Subject: Dancing robot for next year's range

Hello,

We sell toys to retail chains, who reopen our prices every year. For next season we need a dancing humanoid toy robot for children of six and up: 100,000 a year, at no more than €14 ex works, packed, with a price that still holds in the second year.

The character is a small helmeted figure in big boots, with a dark visor, two little horns, and eyes, ears and a heart that light up blue. It talks and sings through our 2.4 GHz voice service and answers hand signs made in front of its chest. It must glide forwards and backwards at 0.1 m/s or more, turn on the spot, and look as if it steps, with its arms swinging along. Children should be able to pose the head and arms. It plays on tables and hard indoor floors, with slopes up to 5°.

With its arms down it has to fit a display space 400 mm high, 250 mm wide and 180 mm deep, with its feet in any position. It may weigh 1 kg at most. Please keep to a 3.7 V supply and 4 W in play, and give us an hour and a half between charges. It charges from any USB-C lead, with plug bodies up to 12.35 × 6.5 mm, and must stay off while charging.

Children will twist its arms and knock it over, and neither may break it. It must pass EN 71 and IEC 62115, and our repair desk must be able to change whatever wears out.

We take it that you have what any toy maker of your size has: a toolroom, assembly lines, a print and spray shop and moulding machines, with suppliers nearby for die castings, pressed and turned metal, springs, textiles, circuit boards, motors, rubber and packaging.

Kind regards,
Product management

**Design reasoning**

**What the robot has to do**

The brief wants the look of walking, not walking itself. At the 1 kg limit the weight is 9.8 N, and a 5° slope asks for 9.8 × sin 5° = 0.85 N of push plus rolling drag. The robot must also stay upright when nudged, run 1.5 h on 4 W, and give way when a child forces an arm. At €14, every motor has to earn its place.

**Gliding instead of lifting a foot**

A robot that really walks must carry itself on one leg. With the legs 41 mm from the middle, a hip would have to hold up to 9.8 N × 41 mm = 0.40 N·m, and there would be several such servos. They would take most of the price. A rigid figure on a driven base is the cheapest layout, but it cannot seem to step.

I therefore put one motor and one driven axle in each boot and leave hips and knees passive. Driven alike, the boots glide. Driven in turn, one slides past the other and the legs swing. Driven against each other, they first run the legs to their stops and then turn the robot.

**Keeping the body upright over sliding boots**

A single bar for a leg would let the torso fold at the hip. Each 47 mm thigh therefore has a second link of the same length, 13.5 mm ahead of it. The two form a parallelogram, so the torso stays parallel to the soles. The hips swing ±18°, which moves the boots up to 2 × 47 × sin 18° = 29 mm apart.

With the boots parted, the front rollers stand about 59 mm ahead of the hips. A push at the 360 mm crown tips the robot at 9.8 × 59 / 360 = 1.6 N at the latest. With the legs at 18°, thigh and link stand 13.5 × cos 18° = 12.8 mm apart, so they carry 1.6 × 218 / 12.8 = 27 N. Even if one acetal link takes it all, its 25 mm² section sees about 1 MPa. The 5 mm steel anchor rod, loaded 17.5 mm outside its saddle, sees 27 × 17.5 / 12.3 = 38 MPa.

A rocker between the hip cranks sends one leg back as the other goes forward. The body's weight tries to splay the legs. With about 0.5 kg above the hips, that is 4.9 N × 13 mm = 64 mN·m at 16° of swing, or some 53 mN·m at the rocker. A spring of about 6 N on the rocker's tail, with a lever of 6.8 mm there, gives back 41.

**The drive in the boot**

A 130-size brushed motor gives 1 mN·m at 6,800 rpm behind its driver. Four stages of 12 to 34 teeth make 64.4 : 1, so the 28 mm tyres turn at 105 rpm and the robot glides at 0.15 m/s. Three such stages would give 0.44 m/s and less than half the push, too quick for moves that are only timed.

At a little under 60 % efficiency the axle gets about 37 mN·m, or 37 / 14 = 2.6 N a boot. The driven axle carries 44/70 of the weight, so at 1 kg and a friction of 0.8 a boot grips with about 2.5 N. Motor and grip match, and the slope needs 0.85 N of some 5 N. In a spin the rollers scrub sideways with roughly 3.6 N × 0.25 × 70 mm = 63 mN·m, against 2 × 2.5 N × 41 mm = 205 mN·m from the boots. The tyres, two on each stiff axle, scrub as well, so turning has to be tested.

The gears are acetal, module 0.5, on 2 mm steel pins in an acetal case. At the driver's current limit the output tooth carries 55 / 8.5 = 6.5 N on a face 3.7 mm wide, about 10 MPa at the root.

**Arms that dance without motors**

Two more servos would move the arms, but the legs already swing. A link from each hip crank, at 14 mm radius, rocks a shoulder hub at 12.6 mm, which gives the arm about ±20°.

A toothed ring under an 11 N spring joins hub and arm. It slips at 70 to 160 mN·m. A 40 g arm with all its weight at the fingertips would need only 0.39 N × 108 mm = 42 mN·m, so the arm holds its place, yet a child can turn it right round once it is spread some 15° further from the body.

Arm spread, elbow and wrist are posed by hand. One size of rubber ring, 8 × 1.5 mm, gives the friction in all eight places. The neck has a larger ring and stops at ±30°, which spares its six wires.

**Voice, hand signs and power**

The voice module sits on the main board, with its antenna stuck inside the torso's left side. For hand signs, two infrared emitters and a receiver behind three chest ports do the work of a dearer camera.

The lithium cell holds 1.8 Ah × 3.7 V = 6.7 Wh, which is 1.67 h at 4 W. A 1.5 Ah cell would give 1.4 h and miss the target. USB power holds the main supply off, so the robot cannot play while it charges. The plug pocket is 12.8 × 7 mm.

**Shells for 100,000 a year**

At this volume steel moulds pay, and nearly everything that shows is moulded ABS, with 2 mm walls in the large shells and 1.5 mm in small ones. Each limb is a pair of halves parted through its joints, so the halves trap axles, flanges and rings as they close. This asks for about 1° of draft, screw wells that follow the mould's opening, and 4° where hidden openings shut off.

The visor is smoked PC. Horns and tyres are TPE. Hip cranks and shoulder parts are nylon where they run against acetal. The steel axles are cut from wire and knurled where they are pressed in. Upper arms and forearms serve both sides, and one joint cap serves six places.

**Wires, assembly and repair**

Two wires run from each boot through knee, thigh and hip. The arms have none. Ties inside boot and neck take the pull off the solder joints.

Drives go into shoes, shoes into boots, and thighs close round the boots. The legs join the hip frame, which is laid into the front torso. Arms, head and the rear shell follow, nearly all from behind. The 68 tapping screws come in two diameters, so the repair desk can open every shell. The cell lies behind a cover with two captive screws.

**Check against the brief**

- Size: met. It is up to 362 mm high, when the legs pass each other, about 210 mm wide with arms down, and about 153 mm deep with the legs at their stops, against 400, 250 and 180 mm.
- Mass: met on estimate. The budget is 800 g and the parts add up to about 860 g, against the limit of 1 kg, to be weighed.
- Speed: met at rated load and 3.7 V, 0.15 m/s against 0.1. With the cell nearly empty, at 2.9 V, it is to be tested.
- Slope: push is met. Standing is to be tested, because the axle is only 26 mm behind the hips. With the centre of mass about 143 mm up, 5° uses 12.5 mm of that.
- Playing on tables: not met, as nothing yet senses the edge.
- Turning and stepping: to be tested, since both depend on floor friction.
- Arms swinging along, and posing of head and arms: met by layout. How well the joints hold a pose is to be tested.
- Supply and playing time: 3.7 V is met. At rated load the motors alone take 2 × 0.45 A × 3.7 V = 3.3 W, and the circuit's peak of 2.4 A is 8.9 W. The voice module must therefore hold drives, sound and lights together to 4 W, which isn't in the model yet. The 4 W and the 1.67 h are then to be tested with converter losses.
- USB-C and staying off while charging: the plug fits, and the circuit provides for staying off. Leads with USB-C at both ends give no power unless each CC contact of the socket has a 5.1 kΩ pull-down, so the USB board must get two such resistors, which the model still lacks. Charging is to be tested with these leads too.
- Voice, hand signs and lights: provided for, to be tested.
- Twisted arms, falls, EN 71 and IEC 62115: to be tested.
- Repair: met for the cell. Tyres, motors and gears can be reached, but only with torso, thigh, boot and shoe opened in turn, and for motor and gears a pressed wheel must be drawn off. Whether the repair desk can do that in a sensible time is to be tested. Joint caps are levered out and renewed.
- Price: not costed. Parts, moulds, assembly and packing must be added up against the €14 before release, with suppliers' prices for the second year too. Two motors, passive legs, linked arms, hand-set joints and shared parts serve it.

I accept some weak spots. The pins of one leg loop have about 0.6 mm of play, so the body can nod 0.6 / 13.5 = 2.5°, or 10 mm at the crown. There are no encoders, so long dances drift. On a table I can't accept that, because the robot could drive over the edge and fall on a child. Before release it must be made to sense the edge and stop in time without toppling, also forwards and backwards down a 5° slope, and that has to be tested. Still to be worked out are where sensors can look down before a roller or tyre reaches the edge, also in a turn, how their wires pass knee and hip, and how far the robot runs on before it stands. Only gear drag and the shorted motors hold the robot on a slope. Whether they keep it from rolling at 5°, and whether the drag alone does so when the robot is switched off and the driver no longer shorts the motors, stays open; if not, the drive needs a brake. Nothing is sealed against water. The two motors and the speaker share one plug type, so assembly must check those leads.

design.py (build123d, millimetres) builds the pieces and their assembly, and ends with product, the parts list, where each made piece names the folder of its shop programs. Its other words: bodies: what moves as one, the first standing still; joins: how the copies of a body hold; joints: a tree, each at 0 in the pose drawn; flexible: thin and springy; stops: copies that meet at the end of a range; loops: pins that close a linkage; couples: gears, screws, belts and cables; followers: pushed along until they touch; rolls: how it runs on the floor; springs: their two ends; cables: drawn only; order: each copy with the way it comes from, and how far; show: about six seconds of the product at work; along: threaded on before the wire is fixed; yearly: how many are made in a year; spec: the ratings, loads, sizes and flows of such a product; drives: what moves each axis. Part 1 of 4:

FILE: design.py
"""Dancing toy robot: gliding boots, linked legs and arms, voice board and lights."""

import math
from bisect import bisect
from collections import namedtuple
from functools import cache
from itertools import accumulate

from build123d import *


# ---------------------------------------------------------------- sizes
WALL, THIN = 2.0, 1.5  # large shells; small shells and trim
DRAFT, PIN_DRAFT = 1.0, 0.6
SHUT_DRAFT = 4  # of hidden openings, along whose edges the mould's halves shut on each other
GATE_ROOM = 0.5  # for what stands of a gate
CORNER, THIN_CORNER, ROOT = 1.0, 0.75, 0.5  # inside radii between walls, between thin walls, and at the foot of ribs and bosses
NOSE = 0.3  # blunts the lips that would else run out to a feather edge
PLAY, SNUG = 0.3, 0.12  # on the diameter: of moulded running fits; of the steel pins that hold the body upright
GRIP, CEMENT = 0.03, 0.1  # on the diameter: under the plain steel, whose knurl stands proud of it; room for the solvent round cemented pegs

# Tapping screws and their bosses: the well half is screwed to the pilot half, which a spigot locates
Screw = namedtuple("Screw", "d length head high pilot boss well seat")
BIG, SMALL = Screw(2.6, 8, 4.9, 2.16, 2.05, 5.4, 5.5, 2.6), Screw(2.2, 6, 4.2, 1.83, 1.75, 4.8, 4.9, 2.3)
HIP_CLIP, COVER_CLIP = (3.2, 7, 0.6), (1.9, 4.5, 0.5)  # DIN 6799: groove, outside, thickness
CAPTIVE, CAPTIVE_NECK = BIG._replace(length=14), (COVER_CLIP[0], 8)  # the cell cover's screws: a clip under the cover rides on the neck, so that they come undone but stay with it
SPIGOT, WASHER_D, LEAD_IN = 1.0, 10, 0.6

# Skeleton. The robot faces -y, and its left is +x.
KNEE_Z, THIGH, LEG_X, STRIDE, HIP_SWING = 96.5, 47, 41, 16, 18
HIP_Z = KNEE_Z + THIGH * math.cos(math.radians(STRIDE))
SHOULDER_X, SHOULDER_Z, PIVOT_OUT = 49.5, 226.5, 3
SPREAD, SPREAD_RANGE = 23, (21, 66)
UPPER_ARM, FOREARM, ELBOW_BEND = 33, 46, 70
HEAD_Z, DECK_Z, NECK_TURN = 300, 241.8, 30

# Head, about its centre. Outlines are right halves in (x, z).
HEAD_R, HEAD_DEPTH, CHIN = 58, 53.2, -48
VISOR = [(0, 27.6), (9, 27.6), (14.5, 27.4), (17.5, 30), (21.5, 37), (25.5, 40.5), (30, 37.5), (39.5, 28), (46.5, 14), (49.3, 0), (46, -16), (37, -30), (22, -39.5), (0, -42.5)]
GOGGLE = [(0, 22.5), (20, 21), (34, 17.5), (40, 15.5), (41, 10), (41, -8), (40, -13.5), (34, -16.5), (23, -20.5), (17, -21), (13, -15.5), (9, -8), (5, -7), (0, -7)]
BROW_PLATE = [(12.5, 42, 1), (7.8, 31.5, 1)]
CREST, CREST_HIGH = [(0, 45.5), (9, 46), (14.5, 49.5), (16.5, 56), (17.5, 66), (0, 68)], 2.3
VISOR_SUNK, VISOR_BACK, VISOR_FLANGE = 0.9, 3.2, 1.8
MASK_R, MASK_DEPTH, MASK_SEAT = 54, 46, 10
MASK_SCREWS = [(47.6, 21.8), (46, -24.8)]
MASK_PROPS, PROP, PROP_REACH = [(48.8, 53), (46.9, -45), (43.3, -75)], (8, 1.4, 1.1), 3  # behind the mask's rim: radius and angle; flange wide and thick, web thick
HELMET_SCREWS = [(21, 47.5), (28.5, -43.8)]
HELMET_LIPS = [(-20, -26), (200, 206)]  # from and to, in degrees round the seam
EYE_X, EYE_Z, EYE_D = 18.5, -0.5, 15
EYE_SCREW_X, EYE_SEAT, DIFFUSER_T = 32, 26.5, 1.4
MIC_Z, MIC_PORT, MIC_SEAT, MIC_BOOT_D = 37, 5.6, 35.5, 8.2
HORN_X, HORN_TIP, HORN_SEAT, HORN_NECK = 45.3, 58, 39, 8.4  # the seat is an angle above the ear
EAR_X, EAR_RING_R, EAR_RING_HIGH, EAR_CENTRE_R = 54.1, 14.5, 5.6, 10.5
EAR_KEY, EAR_KEY_R = 4, 15  # a tab in each half of the helmet keeps the ear from turning
NECK_D, NECK_GROOVE_D, NECK_LUG, WIRE_WAY_D = 30, 24, (1.5, 19), 7  # the lug's tip, across and behind
NECK_RING_D, NECK_CORD, NECK_RING_UP = 28, 1.5, 4.5  # the friction ring in its groove: squeezed 11 % and in silicone grease, it holds about 0.06 N m
NECK_LEAD_IN = (2.2, 18)  # of the collar, for that ring: deep, angle
COLLAR_R, COLLAR_WAIST, COLLAR_KEY_X = 29.7, 6, 24

# Torso. Rows: z, half width, depth in front
TORSO = [(123.5, 5, 5, 5), (126, 14, 14, 14), (134, 27.5, 27.5, 27), (148, 40, 38.5, 35), (165, 45.5, 43, 39), (185, 45, 44.5, 40), (205, 41, 42, 39), (225, 37, 37, 36), (237, 34, 33, 33), (DECK_Z, 30.5, 30, 30)]
STRAP = [(22, 239), (30, 239), (34.8, 206), (27, 206)]
STRAP_RIB = [(24.3, 237.5), (27.9, 237.5), (32.5, 208), (28.9, 208)]
YOKE = [(13.5, 239.6), (40, 239.6), (40, 237.4), (13.5, 237.4)]
ARMHOLE_BAND = [(28.5, 207), (32.3, 207), (37, 190, 60), (50, 163), (50, 154), (33, 189, 60)]
BELT = [(0, 135), (20, 136, 25), (32, 145.5, 30), (50, 171), (56, 160), (50, 115), (0, 115)]
BIB = [(15.5, 245), (9, 225.3, 6)]
BUTTON_Z, BUTTON_FACE, BUTTON_SEAT, BUTTON_TRAVEL = 232.6, 37.3, 30.8, 0.9
BUTTON = [(5.5, 5.6, 1.5), (8.3, 1.8, 1.5), (5, -5.6, 3)]
STRIP_Z, STRIP_SIZE, STRIP_FACE, PORT_PITCH, PORT_D = 214.5, (42, 13.6), 42, 10.2, 7
HEART_Z, BEZEL_D, BEZEL_SEAT, BEZEL_FACE, BEZEL_SCREW_X, BEZEL_EAR = 178.5, 53, 36.8, 39.3, 31.5, 29.5
HEART = [(0, 9), (2.5, 13), (7, 17.3), (13, 17.8), (19.2, 13.8), (22.7, 5), (20.7, -4.5), (14, -13.3), (6, -20.3), (2, -22.8), (0, -23.8)]
TORSO_SCREWS = [(33.3, 208.7), (39.3, 172), (6.5, 129.5)]
WELL_LAND = (1.2, 20.7)  # a flat blunts the outer lip of the four upper wells: outward, behind the seam
BOARD_FRONT = 25  # of the main and chest boards
MAIN_Z, MAIN_SIZE, MAIN_SCREWS = 185, (68, 40, 1.6), [(30.5, 16.5), (30.5, -16.5)]
CHEST_BOARD, CHEST_T, CHEST_SCREW = [(24.5, -7, 1), (24.5, 9, 1), (19, 23, 2)], 1.2, (17.5, 14.5)  # about the middle port
USB_Z, USB_SEAT, USB_SIZE, USB_SCREW_X, USB_X, SWITCH_X = 152.5, 26.5, (42, 20, 1.2), 17.5, -6.5, 7
EYE_BOARD, LIGHT_BOARD, LED_R, LED_ANGLES = (71, 18, 1.0), (22, 1.0), 8.5, (30, 150, 270)
LIGHT_PEG, LIGHT_PEG_D = (0, 8.5), 1.6  # clocks each light board
ANTENNA, ANTENNA_X, ANTENNA_Z, ANTENNA_RIB = (15, 6, 0.2), 36.4, 188, 6  # stuck on a rib in the left side, clear of boards and cell
LAMP_D, LAMP_HIGH, LAMP_SPOTS = 3, 10.5, [(4.5, 157.5), (9.5, 157.5)]  # charging and full, over the switch
CELL, CELL_Z, BAY_FLOOR, BAY_RIM = (50, 34, 10), 182, 31.2, 42
COVER, COVER_TOP, COVER_SCREW_X = (71, 44), 47, 30.8
CELL_PAD, PAD_SQUEEZED = (38, 24, 3), 2.1  # one on each face of the cell
CELL_PLUG, PLUG_POCKET, PLUG_X = (24, 10.6, 7.4), (37, 12, 8), -6.5  # under the cell
USB_HIGH, USB_PLUG = 9.25, (12.8, 7)  # USB-C: the upright socket, and room for the largest plug body, 12.35 x 6.5
SPEAKER_Z, SPEAKER_D, SPEAKER_SEAT, SPEAKER_T, SPEAKER_SCREW_X, CLAMP_SPRUNG = 220, 36, 28.5, 5, 22.5, 0.5

# Hip frame, rocker and arm links
HIP_AXLE_D, ROD_D, ROD_AHEAD, FRAME_GRIP, KNEE_PIN = 4, 5, 13.5, 3, (4, 16)
LEG_LINK, LEG_LINK_T, LINK_SLEEVE_D, LINK_RIB_Z = 6, 6, 8.8, -11.2  # the link's shank, wide and thick
STUB_D, STUB_FLATS, STUB_END = 12, 9, 9
SADDLE_X, SADDLE_T, SADDLE_STEP, SADDLE_TOP, ROD_RIB_X = 21.5, 2, 9.6, 16.5, 17
HIP_LUG, HIP_LUG_TOP = (7, 12.8), 21  # its foot, across and up; the wires run through it
CRANK_T, CRANK_R, CRANK_HUB_D, ROCKER_ARM, BALL_D, ROCKER_PIN_D = 4, 14, 17, 16, 7, 8
FRAME_PEGS, FRAME_PEG_D, FRAME_PEG_Z, FRAME_T = (22, 14), 5.6, -1.5, 4  # shoulders in front and behind
ROCKER_TAIL, TAIL_T, SPRING_POST, SPRING_PEG_D, SPRING_NOSE, SPRING_UP = 12, 2.2, 31, 2.2, 0.9, 18.4
LINK_T, LINK_PIN_D, LINK_LOW_X, LINK_TILT = 2.5, 4.6, 15, 18
HUB_X, HUB_T, HUB_R, HUB_CRANK, HUB_BOSS = 26.3, 2, 8, 12.6, 4.2
STUD = (3, 6, 5.2, 1.95)  # ISO 8746 grooved pin, on which the link turns at the hub: shank and length, head and its height
BULKHEADS = [(HUB_X + 0.4, HUB_X + 2.2), (32, 34.8)]  # two bearings for each shoulder shaft, from and to
CLUTCH_TEETH, TOOTH_HIGH, CLUTCH_SPRING = 10, 1.3, (0.9, 9.7, 8)  # wire, outside, fitted length
SHAFT_D, SHAFT_HEAD, SHAFT_SEAT_D, SHAFT_TAIL = 10, (14, 1.9), 7.6, (7.4, 5)

# Arm
BALL_R, BALL_INNER, DISC_R, DISC_HALF = 15.7, -15, 12, 5
BALL_RIB = (10.3, 0, 70, 1.5)  # radius, middle, half angle, width
PIVOT_D, CORD, SQUEEZED_D = 8, 1.5, 10.4  # spread, elbow and wrist share one friction ring
PIVOT_PAST = 3  # the front ball half's post runs through the ring, and meets the rear half's this far behind it
SPREAD_STOP, NOTCH_R = 8, 8.1  # half the angle of the rib in the ball; the floor of the disc's notch
WRIST_LUG = (4.6, 11.5)  # half width, reach
BARREL_D, BARREL_X, BRIDGE, LUG_R, HORN_R = 15.5, (5.5, 13), 7.5, 7, 9.2
PIVOT_END = BARREL_X[1] - 2  # of the elbow's pivots, clear of the barrels' floors
UPPER_ARM_SCREW, FIST_SCREW = (0, -20.5), (0, -12.5)
FOREARM_SCREWS = [(10, -29), (-10, -29)]
FOREARM_SKIN = [(0, -8.1), (10.5, -8.5, 1), (16.1, -38), (18.2, -38.3, 1), (18.8, -45.4, 1), (0, -46)]
# Rows about the wrist: z, half depth, height of the back, height of the palm and fingers
FIST_ROWS = [(-29.5, 5, 2, 4), (-28.3, 10.5, 5, 12), (-25, 14, 9, 19.5), (-21.5, 15.3, 11.5, 20.5), (-18, 15.5, 13, 13), (-13.5, 15.8, 14, 7.5), (-7, 15, 14, 7.5), (-0.3, 13.5, 13, 10)]
THUMB, THUMB_R, THUMB_ROOT = ((-7, -7), (-21, -12.5)), 5.7, 7.3
HAND_DISC_D, HAND_SEAT = 22, 12.6

# Thigh, about the hip axis. Rows: z, y front, y back, half width
THIGH_ROWS = [(-62, -8, 3, 11), (-60, -15, 8, 14.5), (-54, -22.5, 13, 16), (-44, -24, 15, 16.4), (-30, -24.5, 14, 16.3), (-18, -22.5, 13, 15.6), (-8, -18, 11, 14), (-2, -12, 8, 11)]
THIGH_PANEL = [(-0.3, -12), (10.3, -12.5), (9.6, -39.5, 5), (-0.3, -41)]  # half of the shield in front, in (x, z)
HIP_BALL, THIGH_HALF, FORK_LIP = 22, 16.5, -52
CAP_SEAT, CAP_D, CAP_PEG_D, CAP_PEG = 16.9, 21, 16, 2.5
CAP_FLOOR, HOOK_X, HOOK, BARB = 1.7, 7.3, (1.1, 4, 6.5), 0.55  # the caps' snap hooks: thick, wide, long
PEG_ROOM, SNAP_ROOM = 0.1, 0.25  # under a cap's peg; between its barbs and the back of the seat's floor
CAP_CATCH = CAP_PEG + PEG_ROOM + CAP_FLOOR + SNAP_ROOM
THIGH_SCREWS = [(0, -THIGH), (12.5, 2)]
WIRE_HOLE, WIRE_WINDOW = (0, 16.8), (6.3, 5)  # passes the motor lead's JST PH plug, 5.8 x 4.5

# Boot and shoe, about the floor under the knee. Rows: z, y front, y back, half width
BOOT_ROWS = [(17, -36, 47, 35.5), (45, -35.5, 45, 35), (60, -33.7, 41, 32.3), (77, -31, 35, 28.3), (83, -29, 32.3, 26.7), (86.5, -23.5, 30.5, 25.5), (90, -9, 28.8, 24), (97, 3, 25.8, 20.5), (102, 9, 22.8, 15), (104.5, 13, 20, 9)]
BOOT_FULL, SHOE_FULL = (3.1, 3.2), (3.2, 4.2)  # at the toe and at the heel
SHOE_ROWS = [(3, -69, 55, 36), (19, -69, 53.5, 36), (29, -65, 51, 35.3), (37.5, -55, 47.5, 34), (41.5, -41, 45.5, 33), (44.5, -31.5, 43, 32), (53, -25, 38, 29)]
TOE_BEVEL = [(0, -58, 100, 38), (24, -73.5, 110, 51), (60, -97, 125, 70)]
TOE_CAP = [(-80, -5), (-49.5, -5), (-48, 37, 8), (-43, 50), (-80, 50)]
HEEL_BAND = [(-16, 21), (-8, 17.5, 10), (70, 19), (70, 60), (-16, 60)]
BOOT_HEM = [(-50, 51), (-27, 51, 12), (3, 15.6, 20), (62, 55)]
KNEE_SCOOP = [(-28.5, 92), (-21, 81.5, 8), (-11, 77.5, 16), (19.5, 77.5, 20), (19.5, 125), (-28.5, 125)]
SHIN_PLATE, GROOVE = [(-50, 57), (-17, 57, 8), (-17, 95), (-50, 95)], (1.0, 0.6)
CALF_RIBS, BOOT_BLENDS = [(34, 62), (31, 72), (27.5, 82)], (2.5, 2)
INSTEP_BLOCK, INSTEP_HALF, INSTEP_BEVEL = [(-36, 34), (-34, 50.5, 1), (-18, 50.5), (-18, 34)], 16.7, 1.8
TONGUE_R, TONGUE_HALF = 20.5, 9.5
ANKLE, ANKLE_CAP_D, ANKLE_SEAT, ANKLE_FACE, ANKLE_PEG_D = (6, 42), 33, 31.5, 39.3, 5
TOWER, TOWER_HALF = (-22, 29, 14, 56), 27.2  # the part of the shoe inside the boot
SHIN_SCREW, TOE_SCREW = (-28, 66), (-60, 25)
CALF_SCREW, CASE_EARS, LEAD_Y = (29, 66), [(20, 45), (-20.5, 15)], 11

# Wheel drive: 12 to 34 teeth four times, 64.4 : 1
MODULE, PINION, WHEEL, SHIFT, BACKLASH = 0.5, 12, 34, 0.3, 0.12
FACE, OUTPUT_FACE, GEAR_STEP, FIRST_GEAR_X, GEAR_LONG, GEAR_PIN_LONG = 2.5, 3.7, 3.1, -15.3, 6.8, 20
AXLE_D, AXLE_LONG, TYRE_D, RIM_D, TREAD, WHEEL_X, RIDGE = 2, 48, 28, 23, 5.5, 18.7, 0.6
DRIVE_AXLE, TRAIN_ANGLES = (26, TYRE_D / 2), (150, 160, 140, 100)
ROLLER_D, ROLLER_X, ROLLER_AXLE_LONG = 14, 14, 52
ROLLER_AXLE = (-44, ROLLER_D / 2)
CASE_ROOM = [(-13.5, 16.5, 4), (1, 8, 6), (20, 4.3, 8), (35.8, 4.3, 9.4), (35.8, 21, 8), (25, 27.5, 4), (21, 34, 6), (13, 41, 6), (5, 51.4, 5), (-17.2, 51.4, 5), (-17.2, 28, 8)]
CASE_RIM, CASE_FLOOR, CASE_SCREWS = -16.6, 0.8, [(-10, 19.3), (13.2, 38.9), (2, 9.4)]
MOTOR_X, MOTOR_CAN, MOTOR_TAG, PINION_BORE = -6.7, (20.1, 15.1, 25), 7.5, 1.91  # the 130 size, with a knurled 2 mm shaft

# ---------------------------------------------------------------- shapes that many pieces use
ADD, CUT, KEEP = Mode.ADD, Mode.SUBTRACT, Mode.INTERSECT
FACING, SIDE, PLAN = Plane.XZ, Plane.YZ, Plane.XY  # sketches in (x, z), (y, z), (x, y); levels along -y, +x, +z
FRONT, REAR = 1, -1
X, Y, Z = Vector(1, 0, 0), Vector(0, 1, 0), Vector(0, 0, 1)


def sin(a):
    return math.sin(math.radians(a))


def cos(a):
    return math.cos(math.radians(a))


def tan(a):
    return math.tan(math.radians(a))


def polar(r, a, about=(0, 0)):
    return about[0] + r * cos(a), about[1] + r * sin(a)


def both(*spots):
    """The spots and their mirror images."""
    return [(s * u, *rest) for u, *rest in spots for s in (1, -1)]


def symmetric(half):
    """A whole outline from its right half."""
    return [*half, *((-u, *rest) for u, *rest in reversed(half) if u)]


def box(u0, u1, v0, v1, r=0):
    return [(u0, v0, r), (u1, v0, r), (u1, v1, r), (u0, v1, r)]


def outline(corners, grow=0.0, smooth=False):
    """A closed wire through corners (u, v, radius), moved outward by grow; smooth: one flowing curve inside the corners."""
    at = [Vector(*c[:2]) for c in corners]
    count = len(at)
    sense = math.copysign(1, sum(at[k - 1].cross(at[k]).Z for k in range(count)))
    ways = [(at[(k + 1) % count] - at[k]).normalized() for k in range(count)]
    outs = [Vector(w.Y, -w.X) * sense for w in ways]
    at = [p + (outs[k - 1] + outs[k]) * (grow / (1 + outs[k - 1].dot(outs[k]))) for k, p in enumerate(at)]
    if smooth:
        return Wire([Edge.make_spline([(at[k - 1] + p * 4 + at[(k + 1) % count]) / 6 for k, p in enumerate(at)], periodic=True, parameters=list(range(count + 1)))])
    turns = []
    for k, (p, c) in enumerate(zip(at, corners)):
        bend = ways[k - 1].get_angle(ways[k])
        r = max(c[2] + grow * sense * math.copysign(1, ways[k - 1].cross(ways[k]).Z), 0.1) if len(c) > 2 and c[2] else 0
        run = r * tan(bend / 2)
        turns.append((p - ways[k - 1] * run, p + (ways[k] - ways[k - 1]).normalized() * (r / cos(bend / 2) - r) if r else p, p + ways[k] * run))
    edges = []
    for k, (a, m, b) in enumerate(turns):
        if (a - b).length > 1e-6:
            edges.append(Edge.make_three_point_arc(a, m, b))
        edges.append(Edge.make_line(b, turns[(k + 1) % count][0]))
    return Wire(edges)


def prism(plane, corners, start, end, grow=0.0, draft=DRAFT, smooth=False):
    """The outline drawn from level start to level end, narrowing by the draft (widening, if that is negative)."""
    wires = [plane.offset(level) * outline(corners, grow - abs(level - start) * tan(draft), smooth) for level in (start, end)]
    return Solid.make_loft(wires, ruled=True) if draft else Solid.extrude(Face(wires[0]), plane.z_dir * (end - start))


def post(plane, spot, d, start, end, draft=PIN_DRAFT):
    """A round post or hole, d across at level start, narrowing by the draft toward level end."""
    foot = Plane(plane.from_local_coords((*spot, start)), x_dir=plane.x_dir, z_dir=plane.z_dir * (end - start))
    length = abs(end - start)
    return Solid.make_cone(d / 2, d / 2 - length * tan(draft), length, foot) if draft else Solid.make_cylinder(d / 2, length, foot)


def turned(plane, profile, spot=(0, 0), seam=0):
    """A profile of (radius, level, corner radius) turned about the plane's normal through spot."""
    centre, out = plane.from_local_coords((*spot, 0)), plane.x_dir.rotate(Axis((0, 0, 0), plane.z_dir), seam)
    return Solid.revolve(Face(Plane(centre, x_dir=out, z_dir=out.cross(plane.z_dir)) * outline(profile)), 360, Axis(centre, plane.z_dir))


def rounded(solid, way, radius):
    """The solid, rounded on the end that lies that way."""
    return solid.fillet(radius, solid.faces().sort_by(Axis((0, 0, 0), way))[-1].edges())


def beyond(plane, side, level=0):
    """All that lies on one side of a parting plane."""
    return prism(plane, box(-400, 400, -400, 400), level, level + 400 * side, draft=0)


def flowing(rows, count):
    """Rows at even steps, on curves that pass through the given ones and never overshoot them."""
    steps = [math.hypot(b[0] - a[0], max(abs(v - u) for u, v in zip(a[1:], b[1:]))) for a, b in zip(rows, rows[1:])]
    rates = [[(v - u) / h for u, v in zip(a, b)] for a, b, h in zip(rows, rows[1:], steps)]
    slopes = [rates[0], *([2 * p * q / (p + q) if p * q > 0 else 0 for p, q in zip(a, b)] for a, b in zip(rates, rates[1:])), rates[-1]]
    run, out = [0, *accumulate(steps)], []
    for i in range(count):
        k = min(bisect(run, s := i * run[-1] / (count - 1)) - 1, len(steps) - 1)
        t, h = (s - run[k]) / steps[k], steps[k]
        out.append([(1 + 2 * t) * (1 - t) ** 2 * a + t * (1 - t) ** 2 * h * p + t * t * (3 - 2 * t) * b + t * t * (t - 1) * h * q for a, b, p, q in zip(rows[k], rows[k + 1], slopes[k], slopes[k + 1])])
    return out


def inside(rows, wall):
    """The rows that lie one wall inside the given ones (outside, if wall is negative)."""
    fine = flowing(rows, 300)
    levels = [r[0] for r in fine]

    def size(z, i):
        k = min(max(bisect(levels, z) - 1, 0), len(fine) - 2)
        t = min(max((z - levels[k]) / (levels[k + 1] - levels[k]), 0), 1)
        return fine[k][i] + (fine[k + 1][i] - fine[k][i]) * t

    out, pick = [], min if wall > 0 else max
    for level in levels[::13]:
        z = levels[0] + wall + (level - levels[0]) * (1 - 2 * wall / (levels[-1] - levels[0]))
        out.append((z, *(s * pick(s * size(z + wall * sin(a), i) - wall * cos(a) for a in range(-90, 91, 3)) for i, s in ((1, -1), (2, 1), (3, 1)))))
    return [r for r in out if r[2] - r[1] > 3 and r[3] > 1]


def hull(plane, side, rows, full, wall=0.0):
    """One half of a sculpted body, lofted along z through rows (z, from, to, height over the parting plane).
    full, at from and at to: 2 gives ellipses, 4 nearly square sections. The half reaches a little past the parting, and has draft all round."""
    rows = flowing(inside(rows, wall) if wall else rows, 26)
    past, middle, reach = 1 + wall / 4, (rows[0][0] + rows[-1][0]) / 2, (rows[-1][0] - rows[0][0]) / 2
    wires = []
    for z, u0, u1, high in rows:
        half, high = (u1 - u0) / 2, high + past
        lean = min(tan(DRAFT) * high, half / 2)
        spot = lambda u, h: plane.from_local_coords(((u0 + u1) / 2 + u, z - (z - middle) / reach * (h - past) * tan(DRAFT), side * (h - past)))
        rise = [abs(sin(k / 2)) ** (2 / full[k < 180]) if 0 < k < 360 else 0 for k in range(361)]
        fine = [spot((half - lean * r) * math.copysign(abs(cos(k / 2)) ** (2 / full[k < 180]), cos(k / 2)), high * r) for k, r in enumerate(rise)]
        run = [0, *accumulate((b - a).length for a, b in zip(fine, fine[1:]))]
        marks = [(bisect(run, s := run[-1] * k / 12) - 1, s) for k in range(1, 12)]
        points = [fine[0], *(fine[i] + (fine[i + 1] - fine[i]) * ((s - run[i]) / (run[i + 1] - run[i])) for i, s in marks), fine[-1]]
        ways = [(spot(-lean, way * high) - spot(0, 0)).normalized() * (run[-1] / 12) for way in (1, -1)]
        wires.append(Wire([Edge.make_spline(points, ways, parameters=list(range(13)), scale=False), Edge.make_line(fine[-1], fine[0])]))
    return Solid.make_loft(wires)


def dome(side, across, deep, wall=0.0):
    """Half of a flattened ball about the y axis, reaching a little past y = 0."""
    a, b = across - wall, deep - wall
    start = -3 - wall / 4
    arc = Edge.make_spline([(a * cos(t := start + (90 - start) * k / 10), b * sin(t)) for k in range(11)], [(-a * sin(start), b * cos(start)), (-a, 0)], parameters=[math.radians(90 - start) * k / 10 for k in range(11)], scale=False)
    foot = Vector(0, arc.position_at(0).Y)
    face = Face(Wire([arc, Edge.make_line((0, b), foot), Edge.make_line(foot, arc.position_at(0))]))
    return Solid.revolve(Plane((0, 0, 0), x_dir=(0, 0, -1), z_dir=(-side, 0, 0)) * face, 360, Axis.Y)


def mirrored(piece, plane=Plane.YZ):
    with BuildPart() as other:
        add(piece)
        mirror(about=plane, mode=Mode.REPLACE)
    return other.part


def centred(size, spot=(0, 0), r=0):
    return box(spot[0] - size[0] / 2, spot[0] + size[0] / 2, spot[1] - size[1] / 2, spot[1] + size[1] / 2, r)


def flatted(plane, spot, d, flats, start, end, draft=0):
    """A round with two flats, which face along the plane's v."""
    return post(plane, spot, d, start, end, draft) & prism(plane, centred((2 * d, flats), spot), start, end, draft=draft)


def arc_slot(plane, r, middle, swing, width, start, end):
    a, b, w = middle - swing, middle + swing, width / 2
    arcs = [[polar(r + w, k) for k in (a, middle, b)], [polar(w, b + k, polar(r, b)) for k in (0, 90, 180)], [polar(r - w, k) for k in (b, middle, a)], [polar(w, a + k, polar(r, a)) for k in (180, 270, 360)]]
    return Solid.extrude(Face(plane.offset(start) * Wire([Edge.make_three_point_arc(*arc) for arc in arcs])), plane.z_dir * (end - start))


def stop_lug(corner, level, swing, r=0):
    """A lug that narrows outward, from one corner (u, v) to a level: turned by its swing, its flank meets the stop flat."""
    u, v = corner
    return symmetric([(u, v, r), (u + (v - level) * tan(swing), level, r)])


def stop_face(corner, swing):
    """How far from the middle that flank then stands."""
    return corner[0] * cos(swing) + corner[1] * sin(swing)


def sector(inner, outer, middle, half, about=(0, 0)):
    return [polar(r, middle + k * half, about) for r, k in ((inner, -1), (outer, -1), (outer, 1), (inner, 1))]


def bosses(plane, side, spots, screw, wells):
    """What stands in a shell's room for its screws: tubes round the wells, or pilot bosses."""
    return [post(plane, spot, screw.well + 2.8 if wells else screw.boss, -3 * side, 60 * side, -PIN_DRAFT) for spot in spots]


def screw_holes(plane, side, spots, screw, wells, deep):
    """Finishes a half shell: wells and seats for the screws, or spigots with pilot holes of the given depths."""
    if wells:
        add([post(plane, spot, screw.well, screw.seat * side, 60 * side, -PIN_DRAFT) for spot in spots], mode=CUT)
        add([turned(Plane(plane.origin, plane.x_dir, plane.z_dir * side), [(0, -1), (screw.boss / 2 + 0.1, -1), (screw.boss / 2 + 0.1, SPIGOT), (screw.d / 2 + 0.1, SPIGOT), (screw.d / 2 + 0.1, screw.seat + 0.5), (0, screw.seat + 0.5)], (u, v * side)) for u, v in spots], mode=CUT)
    else:
        add([post(plane, spot, screw.boss - 0.5, -SPIGOT * side, 0, -14) for spot in spots])
        add([hole for spot, depth in zip(spots, deep) for hole in pilots(plane, [spot], screw, -SPIGOT * side, (depth + SPIGOT) * side)], mode=CUT)


def well_lips(shell, plane, side, spots):
    """The edges in which screw wells leave a shell, on their low side."""
    run = lambda edge: [plane.to_local_coords(edge @ (k / 8)) for k in range(9)]
    low = lambda edge: min(point.Z * side for point in run(edge))
    near = lambda edge, spot: all(math.dist((point.X, point.Y), spot) < BIG.well / 2 + 0.5 for point in run(edge))
    mouths = shell.edges().filter_by(GeomType.BSPLINE).filter_by(lambda edge: low(edge) > 2 * BIG.seat)
    return [min((edge for edge in mouths if near(edge, spot)), key=low) for spot in spots]


def pilots(plane, spots, screw, start, deep):
    return [post(plane, spot, screw.pilot + 0.1, start - math.copysign(0.5, deep), start + deep) for spot in spots]


def countersink(plane, spot, d, level, way):
    """The lead-in of a hole that runs that way from the level."""
    return post(plane, spot, d + 2 * LEAD_IN + 0.2, level - 0.1 * way, level + (LEAD_IN + 0.3) * way, 45)


def on(plane, spot, level, side=1, angle=0):
    """The place of a piece whose z stands on the plane (side -1: against it), and whose x points along angle."""
    return Location(Plane(plane.from_local_coords((*spot, level)), plane.x_dir * cos(angle) + plane.y_dir * sin(angle), plane.z_dir * side))


# ---------------------------------------------------------------- head
EARS = [SIDE, Plane((0, 0, 0), (0, -1, 0), (-1, 0, 0))]  # levels run outward
PROP_TEE = [(PROP[0] / 2, -PROP[1] / 2, 0), (PROP[0] / 2, PROP[1] / 2, 0), (PROP[2] / 2, PROP[1] / 2, THIN_CORNER), (PROP[2] / 2, PROP_REACH, 0)]
PROP_WEB = [(PROP[2] / 2, 0, 0), (PROP[2] / 2, HEAD_R - MASK_PROPS[-1][0], 0)]  # runs on to the wall
HORN_ROOTS = [Plane((0, 0, 0), (0, 1, 0), (s * cos(HORN_SEAT), 0, sin(HORN_SEAT))) for s in (1, -1)]


def helmet_dome(side, wall=0.0):
    return dome(side, HEAD_R, HEAD_DEPTH, wall)


def mask_dome(wall=0.0):
    return dome(FRONT, MASK_R, MASK_DEPTH, wall)


def helmet_half(side):
    deck, rear = DECK_Z - HEAD_Z, side == REAR
    neck, groove, seat, ring, flank = NECK_D / 2, NECK_GROOVE_D / 2, NECK_RING_D / 2, deck + NECK_RING_UP, 0.7 * NECK_CORD
    with BuildPart() as half:
        add(helmet_dome(side))
        with BuildPart() as crest:
            add(helmet_dome(side, -CREST_HIGH) & prism(FACING, symmetric(CREST), -side, 60 * side, smooth=True))
            fillet(crest.edges().sort_by(SortBy.LENGTH)[-1], 1.5)
        add(prism(FACING, box(-54, 54, CHIN, 80), 0, 60 * side), mode=KEEP)
        add([turned(ear, [(0, 48), (24.6, 48), (24, 54.9, 0.8), (21.4, 55.3), (21, 57.2, 0.8), (0, 59)], seam=90) for ear in EARS])
        add(turned(PLAN, [(0, CHIN + 1), (neck, CHIN + 1), (neck, ring + flank + 0.15), (seat, ring + flank), (seat, ring - flank), (neck, ring - flank - 0.15), (neck, deck + 0.3), (groove, deck + 0.1), (groove, deck - 2.2), (neck - 0.2, deck - 2.4), (neck - 0.2, deck - 3.9), (0, deck - 4.9)]))
        if rear:
            add(prism(FACING, centred((NECK_D, 1.6), (0, deck - 3.3)), -groove, -NECK_D) & prism(PLAN, stop_lug(NECK_LUG, groove, NECK_TURN), deck - 6, deck, draft=0))
        else:
            add(prism(FACING, symmetric(BROW_PLATE), 30, 60, draft=-DRAFT) - helmet_dome(side, 0.7), mode=CUT)
        with BuildPart(mode=CUT) as room:
            add(helmet_dome(side, WALL))
            add(helmet_dome(side, WALL - CREST_HIGH) & prism(FACING, symmetric(CREST), -1.5 * side, 60 * side, grow=-1.8, smooth=True))
            add(prism(FACING, box(-52.2, 52.2, CHIN + WALL, 80), -side, 60 * side), mode=KEEP)
            if rear:
                add(mask_props(PROP_WEB, -60), mode=CUT)
                fillet(room.edges(Select.NEW).filter_by(lambda edge: edge.length > 10 and edge.center().Y > 1), ROOT)
            add(bosses(FACING, side, both(*HELMET_SCREWS), BIG, rear), mode=CUT)
            add([turned(ear, [(0, 45), (18, 45), (18, EAR_X + 1.5), (0, EAR_X + 2.6)], seam=90) for ear in EARS])
            add(turned(PLAN, [(0, -40), (WIRE_WAY_D / 2, -40), (WIRE_WAY_D / 2, CHIN + 0.7), (seat - THIN, CHIN + 0.1, THIN_CORNER), (seat - THIN, deck + 2.3, THIN_CORNER), (groove - WALL, deck + 2), (groove - WALL, deck - 8), (0, deck - 8)]))
            add([prism(FACING, centred((1.4, 10), spot), 14.5 * side, 26 * side, draft=-PIN_DRAFT) for spot in both((EAR_X - 0.9, 0))], mode=CUT)  # ribs behind the ear rings
            add([prism(FACING, centred((4, EAR_KEY), spot), EAR_KEY_R * side, 20 * side, draft=-PIN_DRAFT) for spot in both((EAR_X + 1.2, 0))], mode=CUT)
            if rear:
                add(mask_props(PROP_TEE, -36), mode=CUT)
            else:
                add([post(FACING, spot, SMALL.boss, MASK_SEAT, 40, -PIN_DRAFT) for spot in both(*MASK_SCREWS)], mode=CUT)
                add(post(FACING, (0, MIC_Z), MIC_BOOT_D + 2.6, MIC_SEAT - 4.5, 50, -DRAFT), mode=CUT)
                add([prism(FACING, lip_outline(*span, 57.5), -2, 30, draft=-DRAFT) for span in HELMET_LIPS], mode=CUT)
        add(beyond(FACING, side), mode=KEEP)
        fillet(min(half.edges(), key=lambda edge: (edge.center() - Vector(0, -neck * side, CHIN)).length), THIN_CORNER)  # between neck and chin
        add([post(ear, (0, 0), 2 * EAR_RING_R + PLAY, 50, 65, 0) for ear in EARS], mode=CUT)
        add([prism(root, centred((HORN_NECK, HORN_NECK), r=2), 52, 62, draft=0) for root in HORN_ROOTS], mode=CUT)
        screw_holes(FACING, side, both(*HELMET_SCREWS), BIG, rear, (16,) * 4)
        if rear:
            add(mask_props(PROP_TEE, 0))
            fillet(well_lips(half, FACING, REAR, both(*HELMET_SCREWS)), NOSE)
        else:
            add([prism(FACING, lip_outline(*span, HEAD_R - WALL - 0.2), 0, -1.5, grow=-0.05) for span in HELMET_LIPS])
            add(prism(FACING, symmetric(VISOR), 20, 60, draft=-DRAFT, smooth=True), mode=CUT)
            add([post(FACING, (0, MIC_Z), MIC_BOOT_D, MIC_SEAT, 28, -PIN_DRAFT), post(FACING, (0, MIC_Z), MIC_PORT, MIC_SEAT - 1, 50, -DRAFT)], mode=CUT)
            add(pilots(FACING, both(*MASK_SCREWS), SMALL, MASK_SEAT, 6.5), mode=CUT)
    return half.part


def mask_props(section, end):
    """T-ribs of the rear half. They stand on the mask's rim, and take a blow on the visor off the mask's screws."""
    return [prism(FACING, [(*polar(u, a + 90, polar(r + v, a)), corner) for u, v, corner in symmetric(section)], MASK_SEAT - THIN, end, draft=-PIN_DRAFT) for r, angle in MASK_PROPS for a in (angle, 180 - angle)]


def lip_outline(start, end, outer):
    steps = [start + (end - start) * k / 4 for k in range(5)]
    return [*(polar(outer, a) for a in steps), *(polar(HEAD_R - WALL - 1.5, a) for a in reversed(steps))]


def make_helmet_front():
    return helmet_half(FRONT)


def make_helmet_rear():
    return helmet_half(REAR)


def make_visor():
    with BuildPart() as visor:
        add(helmet_dome(FRONT, VISOR_SUNK) & prism(FACING, symmetric(VISOR), 20, 60, grow=-0.05, smooth=True))
        add(helmet_dome(FRONT, WALL + 0.05) & prism(FACING, symmetric(VISOR), 12, 60, grow=VISOR_FLANGE + 0.4, smooth=True))
        add(helmet_dome(FRONT, VISOR_BACK), mode=CUT)
        fillet(visor.edges(Select.NEW), NOSE)
    return visor.part


def make_face_mask():
    """A bowl with the goggle opening; its rim presses the visor's flange against the helmet."""
    back, edge = MASK_SEAT - THIN, symmetric(VISOR)
    with BuildPart() as mask:
        add(helmet_dome(FRONT, VISOR_BACK + 0.05) & prism(FACING, edge, back, 60, grow=VISOR_FLANGE + 0.1, smooth=True))
        with BuildSketch(FACING.offset(back)):  # screw ears, flared into the wall
            for x, z in both(*MASK_SCREWS):
                with Locations(Pos(x, z) * Rot(0, 0, math.degrees(math.atan2(z, x)) - 90)):
                    Circle(2.4)
                    Polygon(*symmetric([(8, -5.5), (1.6, 1.7)]), align=None)
                    Circle(SMALL.d / 2 + 0.1, mode=CUT)
        extrude(amount=THIN)
        add(prism(FACING, edge, 15, 60, grow=-0.3, draft=-DRAFT, smooth=True) - mask_dome(), mode=CUT)
        fillet(mask.edges(Select.NEW), NOSE)
        with BuildPart(mode=CUT) as room:
            add(prism(FACING, edge, back - 1, 60, grow=0.3, smooth=True))
            add(mask_dome(THIN), mode=KEEP)
            fillet(room.edges(Select.NEW), THIN_CORNER)
        add(prism(FACING, symmetric(GOGGLE), 20, 55, draft=-DRAFT, smooth=True), mode=CUT)
    return mask.part


def make_goggle_plate():
    with BuildPart() as plate:
        add(mask_dome(THIN + 0.05) & prism(FACING, symmetric(GOGGLE), 15, 55, grow=1.7, smooth=True))
        with BuildPart(mode=CUT):
            add(mask_dome(2 * THIN))
            add([post(FACING, spot, BIG.boss, EYE_SEAT, 50, -PIN_DRAFT) for spot in both((EYE_SCREW_X, EYE_Z))], mode=CUT)
        add([post(FACING, spot, BIG.boss, EYE_SEAT, EYE_SEAT + 8, -PIN_DRAFT) & mask_dome(2) for spot in both((EYE_SCREW_X, EYE_Z))])
        add([post(FACING, spot, EYE_D, 30, 50, -PIN_DRAFT) for spot in both((EYE_X, EYE_Z))], mode=CUT)
        add(pilots(FACING, both((EYE_SCREW_X, EYE_Z)), BIG, EYE_SEAT, 6.4), mode=CUT)
    return plate.part


def make_eye_diffuser():
    eyes = both((EYE_X, EYE_Z))
    with BuildPart() as diffuser:
        with BuildSketch(FACING.offset(EYE_SEAT)):
            with Locations((0, EYE_Z)):
                SlotOverall(*EYE_BOARD[:2])
                RectangleRounded(19, 13.6, 1.5, mode=CUT)  # clears the solder joints
            with Locations(*both((EYE_SCREW_X, EYE_Z))):
                Circle(BIG.d / 2 + 0.1, mode=CUT)
        extrude(amount=-DIFFUSER_T)
        add([post(FACING, eye, EYE_D + 0.2, EYE_SEAT, 50, DRAFT) & mask_dome(1.2) for eye in eyes])
        add([post(FACING, eye, EYE_D - 2.6, EYE_SEAT - 2, 50, DRAFT) & mask_dome(2.6) for eye in eyes], mode=CUT)
    return diffuser.part


def make_microphone_boot():
    with BuildPart() as boot:
        add(turned(PLAN, [(1, 0), (MIC_BOOT_D / 2 + 0.2, 0, 0.8), (MIC_BOOT_D / 2 + 0.25, 4.2), (2.85, 4.2), (2.8, 1.2), (1, 1.2)]))
    return boot.part


def make_horn():
    """About its root, which the helmet's halves close on; z is square to the helmet."""
    upright = Plane((0, 0, -HEAD_R), (1, 0, 0), (0, 0, 1)).rotated((0, HORN_SEAT - 90, 0))
    with BuildPart() as horn:
        add(turned(upright, [(0, 32.5), (5.8, 33, 4.5), (2, HORN_TIP + 0.2, 1), (0, HORN_TIP + 0.2)], (HORN_X, 0)))
        add(beyond(PLAN, 1, 0.3), mode=KEEP)
        add(turned(PLAN, [(0, -5.9), (7.5, -5.6), (7.5, -2.75), (4, -2.3), (4, -0.1), (7, 0), (7, 1.3, 0.5), (0, 3)]))
        add(prism(PLAN, centred((HORN_NECK, HORN_NECK), r=2.4), -2.6, 0.2, draft=0))  # the square neck keeps it upright
        add(horn_core(), mode=CUT)
    return horn.part


def horn_core():
    return post(PLAN, (0, 0), 5, -6.5, 2.8, 5)


def make_ear_ring():
    r, high = EAR_RING_R, EAR_RING_HIGH
    with BuildPart() as ring:
        add(turned(PLAN, [(2.6, 0), (3.9, 0), (4, high - THIN), (r - 1.6, high - THIN), (r - THIN, 0), (17, 0), (17, 1.4), (r, 1.4), (r - 0.1, high, 0.8), (2.68, high)]))
        add([prism(PLAN, centred((EAR_KEY + PLAY, 6), (0, s * (EAR_KEY_R + 2.8))), -1, 2, draft=0) for s in (1, -1)], mode=CUT)
        add(post(PLAN, LIGHT_PEG, LIGHT_PEG_D, -LIGHT_BOARD[1], high - 1, -DRAFT))
    return ring.part


def make_ear_centre():
    r, peg = EAR_CENTRE_R, EAR_RING_HIGH - 0.2
    with BuildPart() as centre:
        add(turned(PLAN, [(0, 5.6), (4.6, 5.2, 14), (r - 0.2, 2.6, 1.6), (r, 0), (r - 1.4, 0), (r - 1.5, 1.7), (4.3, 3.8, 10), (2.5, 4), (SMALL.boss / 2, -peg), (0, -peg)]))
        add(pilots(PLAN, [(0, 0)], SMALL, -peg, peg + 4), mode=CUT)
    return centre.part


def make_collar():
    """About the torso's deck."""
    r, waist, top, bore, (lead, angle) = COLLAR_R, COLLAR_WAIST, HEAD_Z + CHIN - DECK_Z - 0.3, NECK_D / 2 + PLAY, NECK_LEAD_IN
    with BuildPart() as collar:
        add(turned(PLAN, [(0, 0), (r - 0.15, 0), (r, waist), (r - 0.7, top), (0, top)]))
        for rows in ([(0, 8.5, 31.9), (waist, 12.8, 32.2), (top, 10.5, 31.8)], [(2, 6.3, 32.7), (waist, 9.3, 32.9), (8, 7.8, 32.6)]):  # the clasp and its plate
            add(Solid.make_loft([PLAN.offset(z) * outline(box(-half, half, -front, -20)) for z, half, front in rows], ruled=True))
        with BuildPart(mode=CUT) as room:
            add(turned(PLAN, [(bore + 1.5, -1), (r - 1.4, -1), (r - 2, top - THIN, THIN_CORNER), (bore + 1.7, top - THIN, THIN_CORNER)]))
            add(prism(PLAN, centred((2 * r, 1.2)), 0.2, top, draft=-PIN_DRAFT), mode=CUT)  # webs tie the key pegs to tube and wall
            fillet(room.edges(Select.NEW).filter_by(lambda edge: edge.center().Z > 1), ROOT)
        add(turned(PLAN, [(0, -1), (bore + (top - lead + 1) * tan(PIN_DRAFT), -1), (bore, top - lead), (bore + (lead + 1) * tan(angle), top + 1), (0, top + 1)]), mode=CUT)
        add(prism(PLAN, stop_lug(NECK_LUG, 10, NECK_TURN), top + 1, -1, grow=0.4, draft=-PIN_DRAFT), mode=CUT)  # lets the stop lug through
        add([post(PLAN, spot, 2.8, -WALL, top - 1, -PIN_DRAFT) for spot in both((COLLAR_KEY_X, 0))])
    return collar.part


# ---------------------------------------------------------------- torso
MAIN_SPOTS = [(x, MAIN_Z + z) for x, z in both(*MAIN_SCREWS)]
CHEST_SPOTS = [(x, STRIP_Z + z) for x, z in both(CHEST_SCREW)]
BEZEL_SPOTS, USB_SPOTS = both((BEZEL_SCREW_X, HEART_Z)), both((USB_SCREW_X, USB_Z))
SPEAKER_SPOTS, COVER_SPOTS = both((SPEAKER_SCREW_X, SPEAKER_Z)), both((COVER_SCREW_X, CELL_Z))
BAY, LEAD_HOLE_X = centred((CELL[0] + 3, CELL[1] + 1), (0, CELL_Z), 2), PLUG_X + PLUG_POCKET[0] / 2 - 3.8


@cache
def torso_hull(side, wall=0.0):
    return hull(FACING, side, [(z, -half, half, front if side == FRONT else back) for z, half, front, back in TORSO], (2.7, 2.7), wall)


def left_and_right(corners):
    return [[(s * u, *rest) for u, *rest in corners] for s in (1, -1)]


def button_outline(z):
    return [(x, z + v, r) for x, v, r in symmetric(BUTTON)]


def torso_ribs(side):
    """Bulkheads for the shoulder shafts, saddles for the hips, and the socket for the hip frame."""
    walls = [*(box(*span, SHOULDER_Z - below, DECK_Z) for span, below in zip(BULKHEADS, (10.5, 16))), box(SADDLE_X, SADDLE_X + SADDLE_T, 120, HIP_Z + SADDLE_TOP)]
    ribs = [prism(FACING, corners, -3 * side, 45 * side, draft=-PIN_DRAFT) for wall in walls for corners in left_and_right(wall)]
    return [*ribs, post(FACING, (0, HIP_Z + FRAME_PEG_Z), FRAME_PEG_D + 3.2, FRAME_PEGS[side == REAR] * side, 45 * side, -PIN_DRAFT)]


def torso_openings(side):
    """Neck, shoulders and hips."""
    socket, hip, peg = SHOULDER_X + BALL_INNER - 0.3, LEG_X - THIGH_HALF - 0.8, FRAME_PEGS[side == REAR]
    bearing = lambda x: (SHAFT_D / 2 + 0.1 - (HUB_X + SHAFT_NECK - x) * tan(PIN_DRAFT), x)  # follows the shaft's taper
    add(beyond(FACING, side), mode=KEEP)
    add([post(PLAN, (0, 0), NECK_GROOVE_D + PLAY, DECK_Z - 4, DECK_Z + 1, 0), *(post(PLAN, spot, 3.1, DECK_Z - 3, DECK_Z + 1, 0) for spot in both((COLLAR_KEY_X, 0)))], mode=CUT)
    for way in EARS:
        add(turned(way, [(0, HUB_X - 1), bearing(HUB_X - 1), bearing(socket - 0.3), (12.4, socket), (BALL_R + 1.2, socket + 11), (0, socket + 11)], (0, SHOULDER_Z), 90), mode=CUT)
        add(turned(way, [(0, SADDLE_X - 1), (STUB_D / 2 + 0.15, SADDLE_X - 1), (STUB_D / 2 + 0.15, hip - 0.3), (HIP_BALL + 0.7, hip + 0.2, 5), (HIP_BALL + 0.7, 60), (0, 60)], (0, HIP_Z), 90), mode=CUT)
    add([prism(FACING, corners, -side, stop_face(HIP_LUG, HIP_SWING) * side, draft=PIN_DRAFT) for corners in left_and_right(box(SADDLE_X - 1, SADDLE_X + 4, HIP_Z + SADDLE_STEP - 0.1, HIP_Z + SADDLE_TOP + 2))], mode=CUT)  # its ends stop the legs
    add([post(FACING, (0, HIP_Z + FRAME_PEG_Z), FRAME_PEG_D + 0.2, (peg - 1) * side, 28 * side), countersink(FACING, (0, HIP_Z + FRAME_PEG_Z), FRAME_PEG_D + 0.2, peg * side, side)], mode=CUT)
    screw_holes(FACING, side, both(*TORSO_SCREWS), BIG, side == REAR, (20, 20, 20, 20, 12, 12))


def torso_bands(side):
    """Straps, yoke and armhole bands."""
    with BuildPart() as bands:
        add([prism(FACING, corners, 0, 50 * side) for band in (STRAP, YOKE, ARMHOLE_BAND) for corners in left_and_right(band)])
        add(torso_hull(side, -0.7), mode=KEEP)
        lips = [band.edges().filter_by(lambda edge: edge.bounding_box().min.Z < ARMHOLE_BAND[3][1]).sort_by(SortBy.LENGTH)[-1] for band in bands.solids()]
        fillet(lips, NOSE)  # the lower edge of each armhole band
    return bands.part


def make_torso_front():
    tab = STRIP_SIZE[0] / 2 + 2.6
    rod_ribs = [prism(FACING, corners, STUB_D - 2.5, 45, draft=-PIN_DRAFT) for corners in left_and_right(box(ROD_RIB_X, ROD_RIB_X + SADDLE_T, 120, HIP_Z + 7))]  # a second seat for each end of the anchor rod
    antenna_rib = prism(FACING, box(ANTENNA_X, ANTENNA_X + 1.2, ANTENNA_Z - 9, ANTENNA_Z + 9), ANTENNA_RIB, 45, draft=-PIN_DRAFT)
    with BuildPart() as shell:
        add(torso_hull(FRONT))
        add(torso_bands(FRONT))
        with BuildPart():
            add([prism(FACING, corners, 5, 50, grow=0.3) for corners in left_and_right(STRAP_RIB)])
            add(torso_hull(FRONT, -1.4), mode=KEEP)
        with BuildPart(mode=CUT):  # the sunk bib round the button, and the step of the belt
            add([prism(FACING, symmetric(BIB), 30.5, 50, draft=-DRAFT), prism(FACING, symmetric(BELT), 12, 50, draft=-DRAFT)])
            add(torso_hull(FRONT, 0.55), mode=CUT)
        with BuildPart(mode=CUT) as room:
            add(torso_hull(FRONT, WALL))
            for rib in torso_ribs(FRONT) + rod_ribs + [antenna_rib]:
                add(rib, mode=CUT)
                fillet(room.edges(Select.NEW).filter_by(lambda edge: edge.center().Y < -1), ROOT)
            add(bosses(FACING, FRONT, both(*TORSO_SCREWS), BIG, False), mode=CUT)
            add([post(FACING, spot, SMALL.boss, BOARD_FRONT, 45, -PIN_DRAFT) for spot in MAIN_SPOTS + CHEST_SPOTS], mode=CUT)
            add([post(FACING, spot, SMALL.boss, BEZEL_EAR, 45, -PIN_DRAFT) for spot in BEZEL_SPOTS], mode=CUT)
            add([post(FACING, spot, 2.8, BOARD_FRONT + THIN, 45, -PIN_DRAFT) for spot in both((tab, STRIP_Z))], mode=CUT)
            add([post(FACING, (0, HEART_Z), BEZEL_D + 3.2, BEZEL_SEAT, 50, -DRAFT), prism(FACING, centred((21, 5), (0, BUTTON_Z - 1)), BUTTON_SEAT, 45, draft=-DRAFT)], mode=CUT)
        torso_openings(FRONT)
        notch = [(y, HIP_Z + k * (ROD_D / 2 + play), r) for y, play, r, k in ((0, 0.45, 0, 1), (-ROD_AHEAD - ROD_D / 2 - 0.4, 0.08, ROD_D / 2, 1), (-ROD_AHEAD - ROD_D / 2 - 0.4, 0.08, ROD_D / 2, -1), (0, 0.45, 0, -1))]
        add([prism(SIDE, notch, s * (ROD_RIB_X - 1), s * (SADDLE_X + 4), draft=0) for s in (1, -1)], mode=CUT)  # seats the anchor rod
        add([post(FACING, (0, HEART_Z), BEZEL_D, BEZEL_SEAT - 0.5, 50, -DRAFT), prism(FACING, button_outline(BUTTON_Z), BUTTON_SEAT - 2, 45, grow=0.15, draft=-PIN_DRAFT), prism(FACING, centred(STRIP_SIZE, (0, STRIP_Z), 6.7), 32, 50, grow=0.1, draft=-PIN_DRAFT)], mode=CUT)
        add(pilots(FACING, MAIN_SPOTS + CHEST_SPOTS, SMALL, BOARD_FRONT, 5.8) + pilots(FACING, BEZEL_SPOTS, SMALL, BEZEL_EAR, 5.3), mode=CUT)
    return shell.part

def make_torso_rear():
    """With the cell bay, the speaker's seat and slots, and the openings for USB and switch"""
    stop, pocket, mouth = stop_face(NECK_LUG, NECK_TURN), centred(PLUG_POCKET[:2], (PLUG_X, CELL_Z), 1), -USB_SEAT - USB_HIGH + 0.15
    with BuildPart() as shell:
        add(torso_hull(REAR))
        add(prism(FACING, BAY, -BAY_RIM, -BAY_FLOOR + 2, grow=1.7, draft=-DRAFT))
        fillet(shell.edges(Select.NEW), CORNER)
        add(torso_bands(REAR))
        add([post(FACING, spot, BIG.boss, -BAY_RIM, -BAY_FLOOR + 1, -PIN_DRAFT) for spot in COVER_SPOTS])
        with BuildPart(mode=CUT) as room:
            add(torso_hull(REAR, WALL))
            for rib in torso_ribs(REAR):
                add(rib, mode=CUT)
                fillet(room.edges(Select.NEW).filter_by(lambda edge: edge.center().Y > 1), ROOT)
            add(prism(FACING, BAY, -BAY_FLOOR + 1.6, -45, grow=1.5, draft=-DRAFT) + post(FACING, (0, SPEAKER_Z), SPEAKER_D + 3, -SPEAKER_SEAT + 2.2, -45, -DRAFT), mode=CUT)
            fillet(room.edges(Select.NEW), THIN_CORNER)
            add(prism(FACING, pocket, PLUG_POCKET[2] + THIN - BAY_FLOOR, -BAY_FLOOR, grow=THIN, draft=-DRAFT), mode=CUT)
            fillet(room.edges(Select.NEW), THIN_CORNER)
            add(bosses(FACING, REAR, both(*TORSO_SCREWS), BIG, True), mode=CUT)
            add([post(FACING, spot, SMALL.boss, -SPEAKER_SEAT + SPEAKER_T, -45, -PIN_DRAFT) for spot in SPEAKER_SPOTS], mode=CUT)
            add([post(FACING, spot, SMALL.boss, -USB_SEAT, -45, -PIN_DRAFT) for spot in USB_SPOTS], mode=CUT)
            add([post(FACING, spot, BIG.boss + 1, CAPTIVE.length + 2.3 - THIN - BAY_RIM, -45, -PIN_DRAFT) for spot in COVER_SPOTS], mode=CUT)
            add([prism(FACING, corners, -11.3, -32, grow=-0.05, draft=-PIN_DRAFT) for corners in left_and_right(box(stop, stop + 2.4, DECK_Z - 4.6, DECK_Z))], mode=CUT)  # neck stops
            add(prism(FACING, centred(USB_PLUG, (USB_X, USB_Z), 2), mouth + THIN, -45, grow=THIN, draft=-DRAFT), mode=CUT)
        add([post(FACING, (0, SPEAKER_Z), SPEAKER_D + 0.4, -SPEAKER_SEAT + 3, -SPEAKER_SEAT, 0), rounded(post(FACING, (0, SPEAKER_Z), SPEAKER_D - 2.4, -SPEAKER_SEAT + 1, -45, DRAFT) & torso_hull(REAR, WALL - 0.2), Y, THIN_CORNER)], mode=CUT)
        torso_openings(REAR)
        fillet(well_lips(shell, FACING, REAR, both(TORSO_SCREWS[-1])), NOSE)
        add([post(FACING, spot, BIG.well, -WELL_LAND[1], -45, -PIN_DRAFT) for spot in both(*((x + WELL_LAND[0], z) for x, z in TORSO_SCREWS[:2]))], mode=CUT)
        add(rounded(prism(FACING, BAY, -BAY_FLOOR, -50, draft=-DRAFT), -Y, THIN_CORNER), mode=CUT)
        add([prism(FACING, centred((26 - 1.3 * k * k, 1.6), (0, SPEAKER_Z + 3.8 * k), 0.7), -SPEAKER_SEAT - 1, -45, draft=0) for k in range(-3, 4)], mode=CUT)
        add([prism(FACING, centred((9.6, 3.9), (USB_X, USB_Z), 1.6), -30, -45, draft=0), prism(FACING, centred((5.4, 2.6), (SWITCH_X, USB_Z), 0.5), -30, -45, draft=0)], mode=CUT)  # USB-C opening; switch slot
        add([prism(FACING, centred(USB_PLUG, (USB_X, USB_Z), 2), mouth, -45, draft=-DRAFT), rounded(prism(FACING, pocket, PLUG_POCKET[2] - BAY_FLOOR, -BAY_FLOOR - 1, draft=-DRAFT), -Y, ROOT)], mode=CUT)
        add(prism(FACING, centred((6.2, 10.2), (LEAD_HOLE_X, CELL_Z), 0.5), -20, -BAY_FLOOR, draft=0), mode=CUT)  # lets the supply lead's plug through
        add([post(FACING, spot, LAMP_D + 0.2, -30, -45, -PIN_DRAFT) for spot in LAMP_SPOTS], mode=CUT)
        add([post(FACING, spot, BIG.d + PLAY, CAPTIVE_NECK[1] - THIN - BAY_RIM, -45, -PIN_DRAFT) for spot in COVER_SPOTS], mode=CUT)  # room for the thread to leave the boss under the cover
        add([post(FACING, spot, BIG.boss + PLAY, COVER_CLIP[2] - BAY_RIM, -45, 0) for spot in COVER_SPOTS], mode=CUT)  # the clips lie on the bosses as washers
        add(pilots(FACING, SPEAKER_SPOTS, SMALL, -SPEAKER_SEAT + SPEAKER_T, -6) + pilots(FACING, USB_SPOTS, SMALL, -USB_SEAT, -5.6) + pilots(FACING, COVER_SPOTS, BIG, CAPTIVE_NECK[1] - THIN - BAY_RIM, CAPTIVE.length - CAPTIVE_NECK[1] + 0.8), mode=CUT)
    return shell.part


def make_cell_cover():
    """The dark pack on the back."""
    shape = centred(COVER, (0, CELL_Z), 6)
    with BuildPart() as cover:
        add(prism(FACING, shape, -20, -COVER_TOP))
        fillet(cover.faces().sort_by(Axis.Y)[-1].edges(), 3.2)
        with BuildPart(mode=CUT) as room:
            add(prism(FACING, shape, -19, -COVER_TOP + 1.6, grow=-THIN))
            fillet(room.faces().sort_by(Axis.Y)[-1].edges(), 1.7)
            add([post(FACING, spot, BIG.well + 2.6, -BAY_RIM, -COVER_TOP, -DRAFT) for spot in COVER_SPOTS], mode=CUT)
        add(torso_hull(REAR, -0.8), mode=CUT)
        add([post(FACING, spot, BIG.well, -BAY_RIM - THIN, -50, -DRAFT) for spot in COVER_SPOTS], mode=CUT)
        add([post(FACING, spot, BIG.d + 0.2, -BAY_RIM + 0.5, -50, 0) for spot in COVER_SPOTS], mode=CUT)
    return cover.part


def make_cell_pad():
    with BuildPart() as pad:
        Box(*CELL_PAD, align=(Align.CENTER, Align.CENTER, Align.MIN))
    return pad.part


def make_speaker_clamp():
    """A strap whose pip springs against the magnet."""
    with BuildPart() as clamp:
        with BuildSketch():
            SlotCenterToCenter(2 * SPEAKER_SCREW_X, 7)
            Circle(8)
            with Locations(*both((SPEAKER_SCREW_X, 0))):
                Circle(SMALL.d / 2 + 0.1, mode=CUT)
        extrude(amount=THIN)
        add(post(PLAN, (0, 0), 4, 0, -CLAMP_SPRUNG, 30))
    return clamp.part


def make_button():
    """About the seat of its tabs; z points out of the chest."""
    shape, face, back = button_outline(0), BUTTON_FACE - BUTTON_SEAT, -1.2
    with BuildPart() as button:
        add(prism(PLAN, shape, back, face))
        chamfer(button.faces().sort_by(Axis.Z)[-1].edges(), 1.1)
        add(prism(PLAN, centred((20.6, 4), (0, -1)), back, 0, draft=0))
        add(prism(PLAN, shape, back - 1, face - 1.7, grow=-1.25), mode=CUT)
        add(post(PLAN, (0, 0), 2.4, back, face - 1, -DRAFT))
    return button.part
